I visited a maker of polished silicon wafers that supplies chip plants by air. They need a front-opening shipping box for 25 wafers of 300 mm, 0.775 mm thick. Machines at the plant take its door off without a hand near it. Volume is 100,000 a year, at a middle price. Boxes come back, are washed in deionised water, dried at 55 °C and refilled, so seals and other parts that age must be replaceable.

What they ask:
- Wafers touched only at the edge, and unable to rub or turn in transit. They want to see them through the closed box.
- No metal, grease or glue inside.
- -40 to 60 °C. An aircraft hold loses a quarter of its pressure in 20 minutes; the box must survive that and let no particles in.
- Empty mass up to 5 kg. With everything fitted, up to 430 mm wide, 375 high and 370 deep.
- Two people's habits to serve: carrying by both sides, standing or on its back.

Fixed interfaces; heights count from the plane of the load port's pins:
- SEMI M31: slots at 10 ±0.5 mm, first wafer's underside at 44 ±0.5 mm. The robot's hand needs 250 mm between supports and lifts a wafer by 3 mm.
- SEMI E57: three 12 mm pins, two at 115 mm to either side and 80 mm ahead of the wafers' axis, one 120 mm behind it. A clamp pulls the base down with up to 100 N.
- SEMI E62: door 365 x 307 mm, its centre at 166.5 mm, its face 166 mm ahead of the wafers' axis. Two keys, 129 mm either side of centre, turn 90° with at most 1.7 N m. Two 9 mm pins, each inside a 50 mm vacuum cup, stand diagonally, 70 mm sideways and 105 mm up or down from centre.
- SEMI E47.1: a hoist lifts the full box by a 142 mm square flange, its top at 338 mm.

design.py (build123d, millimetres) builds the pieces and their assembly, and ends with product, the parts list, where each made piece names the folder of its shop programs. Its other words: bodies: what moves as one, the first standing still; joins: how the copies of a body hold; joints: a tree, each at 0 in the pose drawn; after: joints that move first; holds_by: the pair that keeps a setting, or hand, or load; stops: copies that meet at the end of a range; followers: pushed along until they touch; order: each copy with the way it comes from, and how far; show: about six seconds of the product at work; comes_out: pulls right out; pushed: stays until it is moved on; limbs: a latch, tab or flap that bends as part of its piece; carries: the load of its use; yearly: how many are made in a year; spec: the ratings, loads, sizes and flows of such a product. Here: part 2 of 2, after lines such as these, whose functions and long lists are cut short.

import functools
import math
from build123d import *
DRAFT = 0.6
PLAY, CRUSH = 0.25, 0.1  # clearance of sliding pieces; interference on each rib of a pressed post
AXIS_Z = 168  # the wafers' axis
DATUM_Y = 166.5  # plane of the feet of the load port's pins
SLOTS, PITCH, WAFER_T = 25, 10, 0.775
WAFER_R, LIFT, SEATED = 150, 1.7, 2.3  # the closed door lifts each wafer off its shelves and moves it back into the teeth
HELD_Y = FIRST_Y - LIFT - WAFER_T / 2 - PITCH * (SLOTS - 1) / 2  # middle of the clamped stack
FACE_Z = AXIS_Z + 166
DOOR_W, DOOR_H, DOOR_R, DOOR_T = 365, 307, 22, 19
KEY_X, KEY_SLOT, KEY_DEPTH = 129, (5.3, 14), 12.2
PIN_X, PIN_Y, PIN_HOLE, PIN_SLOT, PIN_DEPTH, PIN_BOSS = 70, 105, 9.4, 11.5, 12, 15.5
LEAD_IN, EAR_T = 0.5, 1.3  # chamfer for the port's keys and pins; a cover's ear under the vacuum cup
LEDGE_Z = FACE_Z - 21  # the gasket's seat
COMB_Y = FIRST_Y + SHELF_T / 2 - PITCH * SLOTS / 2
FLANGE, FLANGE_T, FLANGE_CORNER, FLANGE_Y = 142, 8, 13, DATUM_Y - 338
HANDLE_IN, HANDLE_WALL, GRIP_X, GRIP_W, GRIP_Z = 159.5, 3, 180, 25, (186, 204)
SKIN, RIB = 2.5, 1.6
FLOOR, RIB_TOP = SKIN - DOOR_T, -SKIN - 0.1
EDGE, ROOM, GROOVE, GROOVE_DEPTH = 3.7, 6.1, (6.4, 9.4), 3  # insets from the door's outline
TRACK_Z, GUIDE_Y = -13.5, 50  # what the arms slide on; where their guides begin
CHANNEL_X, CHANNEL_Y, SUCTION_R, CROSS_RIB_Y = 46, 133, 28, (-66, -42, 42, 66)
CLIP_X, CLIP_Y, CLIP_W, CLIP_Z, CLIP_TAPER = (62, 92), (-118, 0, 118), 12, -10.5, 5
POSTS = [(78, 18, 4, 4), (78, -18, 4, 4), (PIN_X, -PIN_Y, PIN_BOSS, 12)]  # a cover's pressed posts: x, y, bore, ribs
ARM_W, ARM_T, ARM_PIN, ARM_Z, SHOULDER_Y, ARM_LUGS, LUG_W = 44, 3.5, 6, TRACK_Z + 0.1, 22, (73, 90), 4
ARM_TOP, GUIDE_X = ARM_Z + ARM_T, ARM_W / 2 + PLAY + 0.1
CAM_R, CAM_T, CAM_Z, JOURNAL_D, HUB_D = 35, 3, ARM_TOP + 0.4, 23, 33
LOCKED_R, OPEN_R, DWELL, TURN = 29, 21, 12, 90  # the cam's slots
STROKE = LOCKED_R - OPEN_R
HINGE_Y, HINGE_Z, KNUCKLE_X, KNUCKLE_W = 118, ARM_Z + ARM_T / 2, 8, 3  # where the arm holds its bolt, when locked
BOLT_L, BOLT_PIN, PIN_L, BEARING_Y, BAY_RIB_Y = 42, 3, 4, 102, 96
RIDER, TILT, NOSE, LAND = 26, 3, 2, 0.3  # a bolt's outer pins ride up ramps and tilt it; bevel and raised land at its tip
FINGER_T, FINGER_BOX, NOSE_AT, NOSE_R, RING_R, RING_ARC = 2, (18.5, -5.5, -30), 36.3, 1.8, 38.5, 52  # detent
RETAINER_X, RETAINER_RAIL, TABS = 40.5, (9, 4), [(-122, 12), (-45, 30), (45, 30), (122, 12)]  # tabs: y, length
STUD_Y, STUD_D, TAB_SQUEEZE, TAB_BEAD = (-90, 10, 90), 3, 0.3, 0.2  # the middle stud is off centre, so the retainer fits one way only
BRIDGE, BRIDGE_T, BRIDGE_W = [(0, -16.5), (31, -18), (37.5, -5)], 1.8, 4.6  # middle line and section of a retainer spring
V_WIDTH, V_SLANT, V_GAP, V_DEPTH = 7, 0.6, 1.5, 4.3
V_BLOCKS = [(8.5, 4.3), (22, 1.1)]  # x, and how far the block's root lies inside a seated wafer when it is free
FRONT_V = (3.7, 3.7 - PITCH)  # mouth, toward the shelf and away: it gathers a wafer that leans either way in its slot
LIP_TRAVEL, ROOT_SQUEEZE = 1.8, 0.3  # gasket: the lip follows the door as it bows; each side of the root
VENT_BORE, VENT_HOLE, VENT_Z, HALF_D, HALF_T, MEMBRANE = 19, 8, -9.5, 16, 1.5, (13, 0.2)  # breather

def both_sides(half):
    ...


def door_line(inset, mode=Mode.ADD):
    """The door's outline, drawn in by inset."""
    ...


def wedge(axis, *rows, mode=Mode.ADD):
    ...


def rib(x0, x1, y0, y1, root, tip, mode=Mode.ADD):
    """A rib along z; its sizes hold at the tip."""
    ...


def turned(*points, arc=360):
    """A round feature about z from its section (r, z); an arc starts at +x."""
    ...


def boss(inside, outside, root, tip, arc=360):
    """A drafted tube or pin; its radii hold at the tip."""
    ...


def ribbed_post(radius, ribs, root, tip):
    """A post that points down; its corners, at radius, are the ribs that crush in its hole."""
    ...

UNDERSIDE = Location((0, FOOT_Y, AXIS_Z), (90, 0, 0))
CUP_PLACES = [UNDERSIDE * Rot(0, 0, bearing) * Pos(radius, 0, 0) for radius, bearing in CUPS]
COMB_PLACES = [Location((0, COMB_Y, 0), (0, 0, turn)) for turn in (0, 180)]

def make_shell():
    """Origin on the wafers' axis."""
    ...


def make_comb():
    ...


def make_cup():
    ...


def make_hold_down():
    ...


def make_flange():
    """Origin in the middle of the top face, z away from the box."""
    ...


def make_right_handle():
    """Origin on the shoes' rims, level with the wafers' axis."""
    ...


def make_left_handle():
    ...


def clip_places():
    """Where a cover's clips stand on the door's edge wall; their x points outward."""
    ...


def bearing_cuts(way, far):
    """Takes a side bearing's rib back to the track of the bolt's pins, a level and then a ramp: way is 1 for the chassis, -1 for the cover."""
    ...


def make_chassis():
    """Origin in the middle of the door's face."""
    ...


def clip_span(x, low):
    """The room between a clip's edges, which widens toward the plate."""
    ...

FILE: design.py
def latch_cover(slotted):
    """Drawn about the middle of the door's face, on its right half."""
    with BuildPart() as clip:
        with BuildSketch(Plane.XZ):
            Polygon((-2, -1), (-PLAY, -1), (-PLAY - 0.1, CLIP_Z), (0.55, CLIP_Z), (0.55, CLIP_Z - 0.5), (-0.7, TRACK_Z + 0.2), (-1.7, TRACK_Z + 0.2), align=None)
        extrude(amount=CLIP_W, both=True)
        add(clip_span(-3, TRACK_Z), mode=Mode.INTERSECT)
    with BuildPart() as cover:
        with BuildSketch():
            door_line(ROOM + PLAY)
            split(bisect_by=Plane.YZ.offset(CHANNEL_X + SKIN + PLAY))
            with Locations((KEY_X, 0)):
                RectangleRounded(*KEY_SLOT, 0.5, mode=Mode.SUBTRACT)  # SEMI E62 key slot
            with Locations((PIN_X, PIN_Y)):
                Circle(VENT_HOLE / 2 + 1, mode=Mode.SUBTRACT)
        extrude(amount=-SKIN)
        with Locations((PIN_X, -PIN_Y)):  # an ear over the channel, so that no seam crosses the vacuum cup's land
            Cylinder(SUCTION_R + 0.5, EAR_T, align=(Align.CENTER, Align.CENTER, Align.MAX))
        for centre, radius in (((PIN_X, PIN_Y), SUCTION_R), ((KEY_X, 0), CAM_R)):  # fine rings round the vent and the key
            with BuildSketch():
                with Locations(centre):
                    Circle(radius)
                    Circle(radius - 1.5, mode=Mode.SUBTRACT)
            extrude(amount=-0.4, mode=Mode.SUBTRACT)
        for side in (1, -1):
            for across in (1, -1):  # the side bearings' upper halves
                rib(KEY_X + across * GUIDE_X, KEY_X + across * (GUIDE_X + RIB), side * (BEARING_Y + 0.5), side * (DOOR_H / 2 - ROOM - 0.5), -1, HINGE_Z)
        bearing_cuts(-1, TRACK_Z)
        for side in (1, -1):
            for y in (64, BAY_RIB_Y):  # these hold the arm down
                rib(KEY_X - 18, KEY_X + 18, side * y, side * (y + RIB), -1, ARM_TOP + 0.2)
        with Locations(clip_places()):
            add(clip.part)
        for x, y, bore, ribs in POSTS:
            with Locations((x, y)):
                add(ribbed_post(bore / 2 + CRUSH, ribs, -SKIN, -9))
        # Hole or slot for the port's pin of 9 (SEMI E62), 9.2 at its floor; blind, so that the vacuum cup round the pin seals
        with Locations((PIN_X, -PIN_Y)):
            add(boss(0, PIN_BOSS / 2 - 0.6, -9, -PIN_DEPTH - 2))
        with BuildSketch() as hole:
            with Locations((PIN_X, -PIN_Y)):
                if slotted:
                    SlotOverall(PIN_SLOT, PIN_HOLE, rotation=-math.degrees(math.atan2(PIN_Y, PIN_X)))
                else:
                    Circle(PIN_HOLE / 2)
        extrude(amount=-PIN_DEPTH, taper=0.5, mode=Mode.SUBTRACT)
        with BuildSketch():
            add(hole.sketch)
            with Locations((KEY_X, 0)):
                RectangleRounded(*KEY_SLOT, 0.5)
            offset(amount=LEAD_IN)
        extrude(amount=-LEAD_IN - 0.2, taper=45, mode=Mode.SUBTRACT)
    return cover.part


def make_right_cover():
    return latch_cover(slotted=False)


def make_left_cover():
    return latch_cover(slotted=True)


def make_cam():
    """Origin on the key's axis in the door's face; drawn locked."""
    top, (x0, y0, y1) = CAM_Z + CAM_T, FINGER_BOX
    with BuildLine() as track:
        dwell = CenterArc((0, 0), LOCKED_R, 90, -DWELL)
        TangentArc(dwell @ 1, (OPEN_R, 0), tangent=dwell % 1)
    with BuildSketch() as window:
        with Locations((x0, y1)):
            Rectangle(CAM_R, y0 - y1, align=Align.MIN)
        Circle(CAM_R - FINGER_T, mode=Mode.INTERSECT)
        Polygon((x0, y1), (x0 + 4, y1), (x0 + 4, y0), (x0, y0), align=None)
    with BuildPart() as cam:
        with BuildSketch(Plane.XY.offset(CAM_Z)):
            Circle(CAM_R)
            with PolarLocations(0, 2):
                SlotArc(track.wire(), ARM_PIN + 0.3, mode=Mode.SUBTRACT)
                add(window.sketch, mode=Mode.SUBTRACT)  # frees a spring finger
            with PolarLocations((CAM_R + NOSE_AT) / 2, 2, start_angle=-TURN / 2):
                SlotCenterToCenter(NOSE_AT - CAM_R, 2 * NOSE_R)
        extrude(amount=CAM_T)
        add(boss(HUB_D / 2 - 2, HUB_D / 2, top, RIB_TOP - 0.1))
        add(boss(JOURNAL_D / 2 + PLAY + 0.1, JOURNAL_D / 2 + 2.2, CAM_Z, FLOOR + 1))
        # Socket for the key's head, tied to the hub where the head bears
        for y in (5, -5):
            rib(2 - HUB_D / 2, HUB_D / 2 - 2, y - 1, y + 1, top, RIB_TOP - 0.1)
        with BuildSketch(Plane.XY.offset(CAM_Z)):
            RectangleRounded(KEY_SLOT[0] + 3.6, KEY_SLOT[1] + 3.6, 2.6)
        extrude(amount=RIB_TOP - 0.1 - CAM_Z, taper=DRAFT)
        with BuildSketch(Plane.XY.offset(CAM_Z)):
            RectangleRounded(KEY_SLOT[0] + 3.6, KEY_SLOT[1] + 3.6, 2.6)
        extrude(amount=-KEY_DEPTH - 1.6 - CAM_Z, taper=DRAFT)
        with BuildSketch():
            RectangleRounded(KEY_SLOT[0] + 0.2, KEY_SLOT[1] + 0.2, 0.8)
        extrude(amount=-KEY_DEPTH, taper=DRAFT, mode=Mode.SUBTRACT)
        chamfer([edge for edge in cam.edges().group_by(Axis.Z)[-1] if abs(edge.center().X) < 3 and abs(edge.center().Y) < 8], LEAD_IN)
    return cam.part


def make_arm():
    """Origin under the pin; the knuckles point to +y."""
    hinge, eye = HINGE_Y - LOCKED_R, BOLT_PIN / 2 + 0.1
    end = hinge - ARM_T / 2 - 0.15
    with BuildPart() as arm:
        with BuildSketch():
            Polygon(*both_sides([(4.5, 0), (9, SHOULDER_Y), (ARM_W / 2, SHOULDER_Y), (ARM_W / 2, end)]), align=None)
            Circle(4.5)
            split(bisect_by=Plane.XZ.offset(4.2), keep=Keep.BOTTOM)  # a flat for the gate
        extrude(amount=ARM_T, taper=1)
        with BuildSketch():
            with Locations([(0, y - LOCKED_R) for y in ARM_LUGS]):
                SlotOverall(ARM_W + 7, LUG_W)  # guide lugs
        extrude(amount=ARM_T - 0.5, taper=1)
        with Locations((0, 54)):
            with GridLocations(14, 0, 2, 1):
                Box(8, 54, 2, mode=Mode.SUBTRACT)
        # Two knuckles hook over the bolt's axle
        for x in (KNUCKLE_X, -KNUCKLE_X):
            rib(x - KNUCKLE_W / 2, x + KNUCKLE_W / 2, hinge - 6, hinge + 4, 0, ARM_T + 2)
        with BuildSketch(Plane.YZ):
            with Locations((hinge, ARM_T / 2)):
                Circle(eye)
                Rectangle(2 * eye, ARM_T, align=(Align.CENTER, Align.MAX))
        extrude(amount=ARM_W / 2, both=True, mode=Mode.SUBTRACT)
        add(turned((0, ARM_T), (ARM_PIN / 2, ARM_T), (ARM_PIN / 2, ARM_T + 2.9), (ARM_PIN / 2 - 0.4, ARM_T + 3.3), (0, ARM_T + 3.3)))
        add(boss(0, 1.3, 0, ARM_T + 1.3), mode=Mode.SUBTRACT)
    return arm.part


def make_bolt():
    """Origin in the middle of its axle; the tip points to +y, and bears on the pocket's roof with its land."""
    t = ARM_T / 2
    with BuildPart() as bolt:
        with BuildSketch():
            Polygon(*both_sides([(ARM_W / 2, -t), (ARM_W / 2, BOLT_L - 9), (ARM_W / 2 - 4, BOLT_L)]), align=None)
        extrude(amount=t, both=True)
        chamfer(bolt.edges().group_by(Axis.Y)[0].filter_by(Axis.X), 0.8)
        land = [(BOLT_L - back, -6, 6, 0, t + LAND + (back - NOSE) * math.tan(math.radians(TILT))) for back in (6, 0)]  # lies level when the bolt is tilted
        wedge("y", (BOLT_L - 9, -6, 6, 0, t), *land)
        wedge("y", (BOLT_L - NOSE, -ARM_W, ARM_W, t + LAND, 5), (BOLT_L, -ARM_W, ARM_W, t - 1, 5), mode=Mode.SUBTRACT)  # lead-in
        with BuildSketch():
            with GridLocations(2 * KNUCKLE_X, 0, 2, 1):
                SlotOverall(36, KNUCKLE_W + 2 * PLAY, rotation=90)
        extrude(amount=t, both=True, mode=Mode.SUBTRACT)
        # The axle's ends and the riders run in the side bearings
        with Locations((0, 0), (0, RIDER)):
            Cylinder(BOLT_PIN / 2, ARM_W + 2 * PIN_L, rotation=(0, 90, 0))
    return bolt.part


def make_retainer():
    """25 spring bridges, drawn free. The inner V blocks press a wafer with 4 to 5.5 N; the outer ones stay clear of it until a shock."""
    (_, crown), (knee_x, knee), (foot_x, foot) = BRIDGE
    t, (near, far), (rail_w, rail_t) = BRIDGE_T / 2, FRONT_V, RETAINER_RAIL
    with BuildPart() as spring:
        with BuildSketch(Plane.XZ):
            with BuildLine():
                ThreePointArc((-knee_x - 0.6, knee - t), (0, crown - t), (knee_x + 0.6, knee - t))
                ThreePointArc((0.6 - knee_x, knee + t), (0, crown + t), (knee_x - 0.6, knee + t))
                for side in (1, -1):
                    Polyline((side * (knee_x + 0.6), knee - t), (side * (foot_x + 1), foot), (side * (foot_x - 1), foot), (side * (knee_x - 0.6), knee + t))
            make_face()
        extrude(amount=BRIDGE_W / 2, both=True)
        for out, pressed in V_BLOCKS:
            z = AXIS_Z - SEATED + math.sqrt(WAFER_R ** 2 - (out - V_WIDTH / 2) ** 2) - FACE_Z - pressed
            back = crown + (knee - crown) * (out / knee_x) ** 2 + 0.4
            for x in (out, -out):  # their slanted ends overlap the next bridge's, so that no wafer can slip between
                with BuildSketch(Plane.XY.offset(back)):
                    corners = ((-V_WIDTH / 2, far + V_GAP / 2), (V_WIDTH / 2, far + V_GAP / 2), (V_WIDTH / 2, near - V_GAP / 2), (-V_WIDTH / 2, near - V_GAP / 2))
                    Polygon(*[(x + u, y + u * V_SLANT) for u, y in corners], align=None)
                extrude(amount=z - V_DEPTH - back, taper=DRAFT)
                with GridLocations(0, PITCH, 1, 3):  # its own V, and its neighbours' across those ends
                    wedge("z", (z, x - V_WIDTH, x + V_WIDTH, -0.15, 0.15), (z - V_DEPTH, x - V_WIDTH, x + V_WIDTH, far + 0.15, near - 0.15), mode=Mode.SUBTRACT)
    with BuildPart() as retainer:
        with BuildSketch(Plane.XY.offset(-SKIN)):
            with Locations((RETAINER_X, 0)):
                RectangleRounded(rail_w, SLOTS * PITCH + 12, 2)
            for y, length in TABS:
                with Locations((RETAINER_X, y)):
                    Rectangle(CHANNEL_X + TAB_SQUEEZE - RETAINER_X, length, align=(Align.MIN, Align.CENTER))
            mirror(about=Plane.YZ)
        extrude(amount=-rail_t, taper=DRAFT)
        with GridLocations(0, PITCH, 1, SLOTS):
            add(spring.part)
        # One stud locates each rail; the others stand in slots, for the elastomer grows more than the door
        with BuildSketch(Plane.XY.offset(-SKIN)):
            with Locations([(x, STUD_Y[1]) for x in (RETAINER_X, -RETAINER_X)]):
                Circle(STUD_D / 2)
            with Locations([(x, y) for x in (RETAINER_X, -RETAINER_X) for y in STUD_Y[::2]]):
                SlotCenterToCenter(3, STUD_D, rotation=90)
        extrude(amount=-rail_t, mode=Mode.SUBTRACT)
    return retainer.part


LIP = [(2.2, LEDGE_Z - FACE_Z - LIP_TRAVEL + 0.7), (GROOVE[0] - ROOT_SQUEEZE, -DOOR_T - 0.6)]  # inset and z of the gasket's tip and of its lip's root


def make_gasket():
    """Drawn free: the root is wider than its groove, and the ledge bends the lip up."""
    (tip, seat), (outer, heel) = LIP
    inner, top = GROOVE[1] + ROOT_SQUEEZE, GROOVE_DEPTH - DOOR_T
    section = [(inner, top - 2), (inner - 0.7, top), (outer + 0.7, top), (outer, top - 2),
               (outer, heel + 0.4), (tip, seat), (tip + 0.6, seat - 0.7), (outer + 1, heel - 0.4), (inner, heel)]
    with BuildSketch() as path:
        door_line(0)
    with BuildPart() as gasket:
        with BuildSketch(Plane.XZ):
            Polygon(*[(DOOR_W / 2 - inset, z) for inset, z in section], align=None)
        sweep(path=path.wire())
    return gasket.part


def make_sleeve():
    """Origin in the membrane's plane; squeezed between the capsule and the door's socket."""
    outside, grip, seat = VENT_BORE / 2 + 0.4, HALF_D / 2 - 0.2, HALF_D / 2 - 0.9
    bottom, top = FLOOR - VENT_Z, RIB_TOP - VENT_Z
    with BuildPart() as sleeve:
        add(turned((seat, bottom), (outside - 0.6, bottom), (outside, bottom + 1.5), (outside, top), (grip, top), (grip, -HALF_T), (seat, -HALF_T)))
    return sleeve.part


def make_filter_half():
    """A funnel; two are welded rim to rim until they pinch the membrane by a fifth. On half of the rim stands a bead, which finds the other's groove and melts into it."""
    seat, step, top = MEMBRANE[0] / 2 + 0.1, 0.4 * MEMBRANE[1], RIB_TOP - VENT_Z - 0.2
    seam = (seat + HALF_D / 2) / 2
    with BuildPart() as half:
        add(turned((HALF_D / 2, 0), (HALF_D / 2, HALF_T), (6.2, HALF_T), (4, 3.7), (3.9, top), (2.6, top), (2.7, 3), (5.6, step), (seat, step), (seat, 0)))
        add(turned((seam - 0.25, 0), (seam, -0.45), (seam + 0.25, 0), arc=180))
        add(turned((seam - 0.3, 0), (seam - 0.25, 0.2), (seam + 0.25, 0.2), (seam + 0.3, 0), arc=180), rotation=(0, 0, 180), mode=Mode.SUBTRACT)
    return half.part


def make_membrane():
    with BuildPart() as membrane:
        Cylinder(MEMBRANE[0] / 2, MEMBRANE[1])
    return membrane.part


DOOR = Pos(0, 0, FACE_Z)
HALVES = [DOOR * Rot(0, 0, turn) for turn in (0, 180)]
KEYS = [half * Pos(KEY_X, 0, 0) for half in HALVES]
ARMS = [key * Rot(0, 0, turn) for key in KEYS for turn in (0, 180)]
VENTS = [half * Pos(PIN_X, PIN_Y, VENT_Z) for half in HALVES]

if __name__ == "__main__":
    cam, arm, bolt, sleeve, filter_half, membrane = make_cam(), make_arm(), make_bolt(), make_sleeve(), make_filter_half(), make_membrane()
    assembly = Compound(children=[
        Pos(0, 0, AXIS_Z) * make_shell(),  # Shell-1
        *[place * make_comb() for place in COMB_PLACES],  # Wafer comb
        *[place * make_cup() for place in CUP_PLACES],  # Groove cup
        UNDERSIDE * make_hold_down(),  # Hold-down block-1
        Location((0, FLANGE_Y, AXIS_Z), (90, 0, 0)) * make_flange(),  # Hoist flange-1
        Location((HANDLE_IN, 0, AXIS_Z)) * make_right_handle(),  # Right handle-1
        Location((-HANDLE_IN, 0, AXIS_Z)) * make_left_handle(),  # Left handle-1
        DOOR * make_chassis(),  # Door chassis-1
        HALVES[0] * make_right_cover(),  # Right cover-1
        HALVES[1] * make_left_cover(),  # Left cover-1
        *[key * cam for key in KEYS],  # Cam
        *[place * Pos(0, LOCKED_R, ARM_Z) * arm for place in ARMS],  # Latch arm
        *[place * Pos(0, HINGE_Y, HINGE_Z) * Rot(TILT, 0, 0) * bolt for place in ARMS],  # Latch bolt
        DOOR * Pos(0, HELD_Y, 0) * make_retainer(),  # Front retainer-1
        DOOR * make_gasket(),  # Gasket-1
        *[vent * sleeve for vent in VENTS],  # Breather sleeve
        *[vent * Rot(flip, 0, 0) * filter_half for vent in VENTS for flip in (180, 0)],  # Breather half
        *[vent * membrane for vent in VENTS],  # Filter membrane
    ])

WHITE, UP, DOWN = "#f4f2ec plastic", [0, 0, 1], [0, 0, -1]
INSERTS = ["Wafer comb-1", "Wafer comb-2", "Groove cup-1", "Groove cup-2", "Groove cup-3", "Hold-down block-1"]
COVERS = ["Right cover-1", "Left cover-1"]
BREATHERS = [(f"Breather sleeve-{n}", f"Breather half-{2 * n - 1}", f"Filter membrane-{n}", f"Breather half-{2 * n}") for n in (1, 2)]
LATCHES = [("right", 1, 1), ("left", 2, -1)]  # name, number, side
BOLTS = [(1, "right", 1), (2, "right", -1), (3, "left", -1), (4, "left", 1)]  # arm, its key, the way that it shoots
FINGERS = [(f"{name} {which} detent", n, a) for name, n, _ in LATCHES for which, a in (("outer", 1), ("inner", -1))]
FINGER_ROOT = (CAM_R - FINGER_T / 2 - 0.5, FINGER_BOX[1] - 0.5)
FINGER_CORNERS = [(FINGER_BOX[0] + 1, FINGER_BOX[2]), (RING_R, FINGER_ROOT[1])]
BOLT_OUT = HINGE_Y + BOLT_L - (DOOR_H / 2 - ROOM - 0.4)  # how far a bolt slides back to lift out
UNLOCKED = {"right key": TURN, "left key": TURN}
WAFERS_WEIGHT, FULL_WEIGHT, KEY_TORQUE = 32, 80, 1700  # N of 25 wafers; N of the full box; N mm, the most that a port's key gives

product = {
    "name": "300 mm front-opening wafer shipping box",
    "yearly": 100000,
    "pieces": {
        "Shell": {"folder": "shell", "material": "PC", "finish": "clear"},
        "Wafer comb": {"folder": "wafer_comb", "material": "PC", "finish": WHITE},
        "Groove cup": {"folder": "groove_cup", "material": "PC", "finish": WHITE},
        "Hold-down block": {"folder": "hold_down_block", "material": "PC", "finish": WHITE},
        "Hoist flange": {"folder": "hoist_flange", "material": "PC ESD", "finish": "black plastic"},
        "Right handle": {"folder": "right_handle", "material": "PC", "finish": WHITE},
        "Left handle": {"folder": "left_handle", "material": "PC", "finish": WHITE},
        "Door chassis": {"folder": "door_chassis", "material": "PC", "finish": "clear"},
        "Right cover": {"folder": "right_cover", "material": "PC", "finish": "clear"},
        "Left cover": {"folder": "left_cover", "material": "PC", "finish": "clear"},
        "Cam": {"folder": "cam", "material": "acetal (POM)", "finish": WHITE},
        "Latch arm": {"folder": "latch_arm", "material": "acetal (POM)", "finish": WHITE},
        "Latch bolt": {"folder": "latch_bolt", "material": "PBT-GF30", "finish": WHITE},
        "Front retainer": {"folder": "front_retainer", "material": "TPE", "finish": WHITE},  # polyester elastomer, 72 Shore D, 550 MPa: a spring, not rubber
        "Gasket": {"folder": "gasket", "material": "TPE", "finish": "#e4e6dc plastic"},  # polyolefin elastomer, 55 Shore A
        "Breather sleeve": {"folder": "breather_sleeve", "material": "TPE", "finish": "clear"},  # the gasket's polyolefin elastomer
        "Breather half": {"folder": "breather_half", "material": "PP", "finish": WHITE},
        "Filter membrane": {"bought": "ePTFE ULPA filter membrane disc 13 x 0.2, stops 0.1 um particles, 250 Pa at 5 cm/s", "material": "PTFE", "finish": WHITE, "grams": 0.02},
    },
    "bodies": {
        "box": ["Shell-1"],
        "door": ["Door chassis-1", *COVERS, "Front retainer-1", "Gasket-1", *(copy for breather in BREATHERS for copy in breather)],
        **{f"{name} cam": [f"Cam-{n}"] for name, n, _ in LATCHES},
        **{f"arm {n}": [f"Latch arm-{n}"] for n, _, _ in BOLTS},
        **{f"tip {n}": [f"Latch bolt-{n}"] for n, _, _ in BOLTS},
    },
    "joins": [
        *(["Shell-1", copy, "overmould"] for copy in INSERTS),
        *([copy, "Shell-1", "snap"] for copy in ("Hoist flange-1", "Right handle-1", "Left handle-1")),
        *([cover, "Door chassis-1", how] for cover in COVERS for how in ("press", "snap")),  # ribbed posts in the middle, clips at the edge
        *(["Front retainer-1", "Door chassis-1", how] for how in ("press", "snap")),  # studs in the rails, tabs at their edges
        ["Gasket-1", "Door chassis-1", "press"],
        *(join for ring, lower, _, upper in BREATHERS  # the halves are welded by ultrasound and pinch the membrane
          for join in ([lower, upper, "weld"], [lower, ring, "press"], [upper, ring, "press"], [ring, "Door chassis-1", "press"])),
    ],
    "joints": [
        {"name": "door", "type": "slide", "on": "box", "moves": "door", "at": [0, 0, FACE_Z], "axis": UP, "range": [0, 120], "comes_out": True,
         "after": UNLOCKED, "holds_by": "hand"},  # once unlocked, a load port's keys and vacuum cups carry it, or a hand
        *({"name": f"{name} key", "type": "hinge", "on": "door", "moves": f"{name} cam", "at": [side * KEY_X, 0, FACE_Z + CAM_Z], "axis": UP,
           "range": [0, TURN], "holds_by": [f"Cam-{n}", "Door chassis-1"]} for name, n, side in LATCHES),
        *({"name": f"bolt {n}", "type": "slide", "on": "door", "moves": f"arm {n}", "at": [KEY_X if key == "right" else -KEY_X, way * PIN_Y, FACE_Z + ARM_Z],
           "axis": [0, -way, 0], "range": [0, STROKE]} for n, key, way in BOLTS),
        *({"name": f"tilt {n}", "type": "hinge", "on": f"arm {n}", "moves": f"tip {n}", "at": list((ARMS[n - 1] * Pos(0, HINGE_Y, HINGE_Z)).position),
           "axis": [-way, 0, 0], "range": [0, TILT]} for n, _, way in BOLTS),
    ],
    "limbs": [{"name": name, "of": f"Cam-{n}", "box": [[a * x, a * y, z] for (x, y), z in zip(FINGER_CORNERS[::a], (CAM_Z - 1, CAM_Z + CAM_T + 1))],
               "at": list((KEYS[n - 1] * Pos(a * FINGER_ROOT[0], a * FINGER_ROOT[1], CAM_Z + CAM_T / 2)).position), "axis": [0, 0, -1], "range": [0, 7]} for name, n, a in FINGERS],
    "followers": [
        *({"joint": f"bolt {n}", "between": [f"Latch arm-{n}", f"Cam-{(n + 1) // 2}"], "pushed": True} for n, _, _ in BOLTS),
        *({"joint": f"tilt {n}", "between": [f"Latch bolt-{n}", "Door chassis-1", COVERS[(n - 1) // 2]], "pushed": True} for n, _, _ in BOLTS),
        *({"joint": name, "between": [name, "Door chassis-1"], "toward": -1} for name, _, _ in FINGERS),
    ],
    "stops": [{"joint": "door", "at": 0, "between": ["Door chassis-1", "Shell-1"]}],  # pushed home; latched, its pads stand 0.2 off the ledge
    "order": [
        {"put": INSERTS},  # into the shell's mould
        {"put": ["Shell-1"], "from": DOWN, "travel": 350},  # moulded round them, not slid on
        {"put": ["Hoist flange-1"], "from": DOWN, "travel": 240},
        {"put": ["Right handle-1", "Left handle-1"], "from": DOWN, "travel": 260},
        *({"group": f"breather {n}", "steps": [{"put": [lower]}, {"put": [disc], "from": UP, "travel": 10}, {"put": [upper], "from": UP, "travel": 10},
                                               {"put": [ring], "from": DOWN, "travel": 20}]} for n, (ring, lower, disc, upper) in enumerate(BREATHERS, 1)),
        {"group": "door", "steps": [
            {"put": ["Door chassis-1"]},
            *({"put": [f"@breather {n}"], "from": UP, "travel": 25} for n in (1, 2)),
            {"put": ["Front retainer-1", "Gasket-1"], "from": DOWN, "travel": 30},
        ]},
        {"put": ["@door"], "from": UP, "travel": 40},
        *({"put": [f"Latch bolt-{n}"], "path": [[0, -way * BOLT_OUT, 0], [0, 0, 25]]} for n, _, way in BOLTS),
        {"put": [f"Latch arm-{n}" for n, _, _ in BOLTS], "from": UP, "travel": 25},
        {"put": ["Cam-1", "Cam-2"], "from": UP, "travel": 25},
        {"put": COVERS, "from": UP, "travel": 25},
    ],
    "show": [
        {"move": UNLOCKED, "seconds": 1.5},
        {"move": {"door": 120}, "seconds": 1.5},
        {"move": {"door": 0}, "seconds": 1.5},
        {"move": {"right key": 0, "left key": 0}, "seconds": 1.5},
    ],
    "carries": [{"on": ["Shell-1"], "newtons": WAFERS_WEIGHT}],  # 25 wafers on edge
    "spec": {
        "wafer": 300,
        "range_c": [-40, 60],
        "size": [390, 337, 334],
        "grams": 4510,
        "mates": [["Groove cup-1", "FOUP base", [0, DATUM_Y, AXIS_Z], [0, 1, 0]], ["Door chassis-1", "FOUP door", [0, 0, FACE_Z], UP],
                  ["Wafer comb-2", "wafer slots 300", [0, COMB_Y, AXIS_Z], [0, -1, 0]]],  # the middle slot, on the wafers' axis
        "work": [{"drive": f"{key} key", "by": "motor", "rated": KEY_TORQUE, "out": f"bolt {n}", "travel": STROKE, "newtons": 30} for n, key, _ in BOLTS[::2]],
        "loads": [
            {"on": "Hoist flange-1", "newtons": FULL_WEIGHT, "way": [0, -1, 0]},
            *({"on": f"{side} handle-1", "newtons": FULL_WEIGHT / 2, "way": way} for side in ("Right", "Left") for way in (UP, DOWN, [0, -1, 0])),
            *({"on": f"Wafer comb-{n}", "newtons": WAFERS_WEIGHT / 2, "way": [0, 1, 0]} for n in (1, 2)),
            *({"joint": f"{name} key", "newton_metres": KEY_TORQUE / 1000} for name, _, _ in LATCHES),
        ],
    },
}
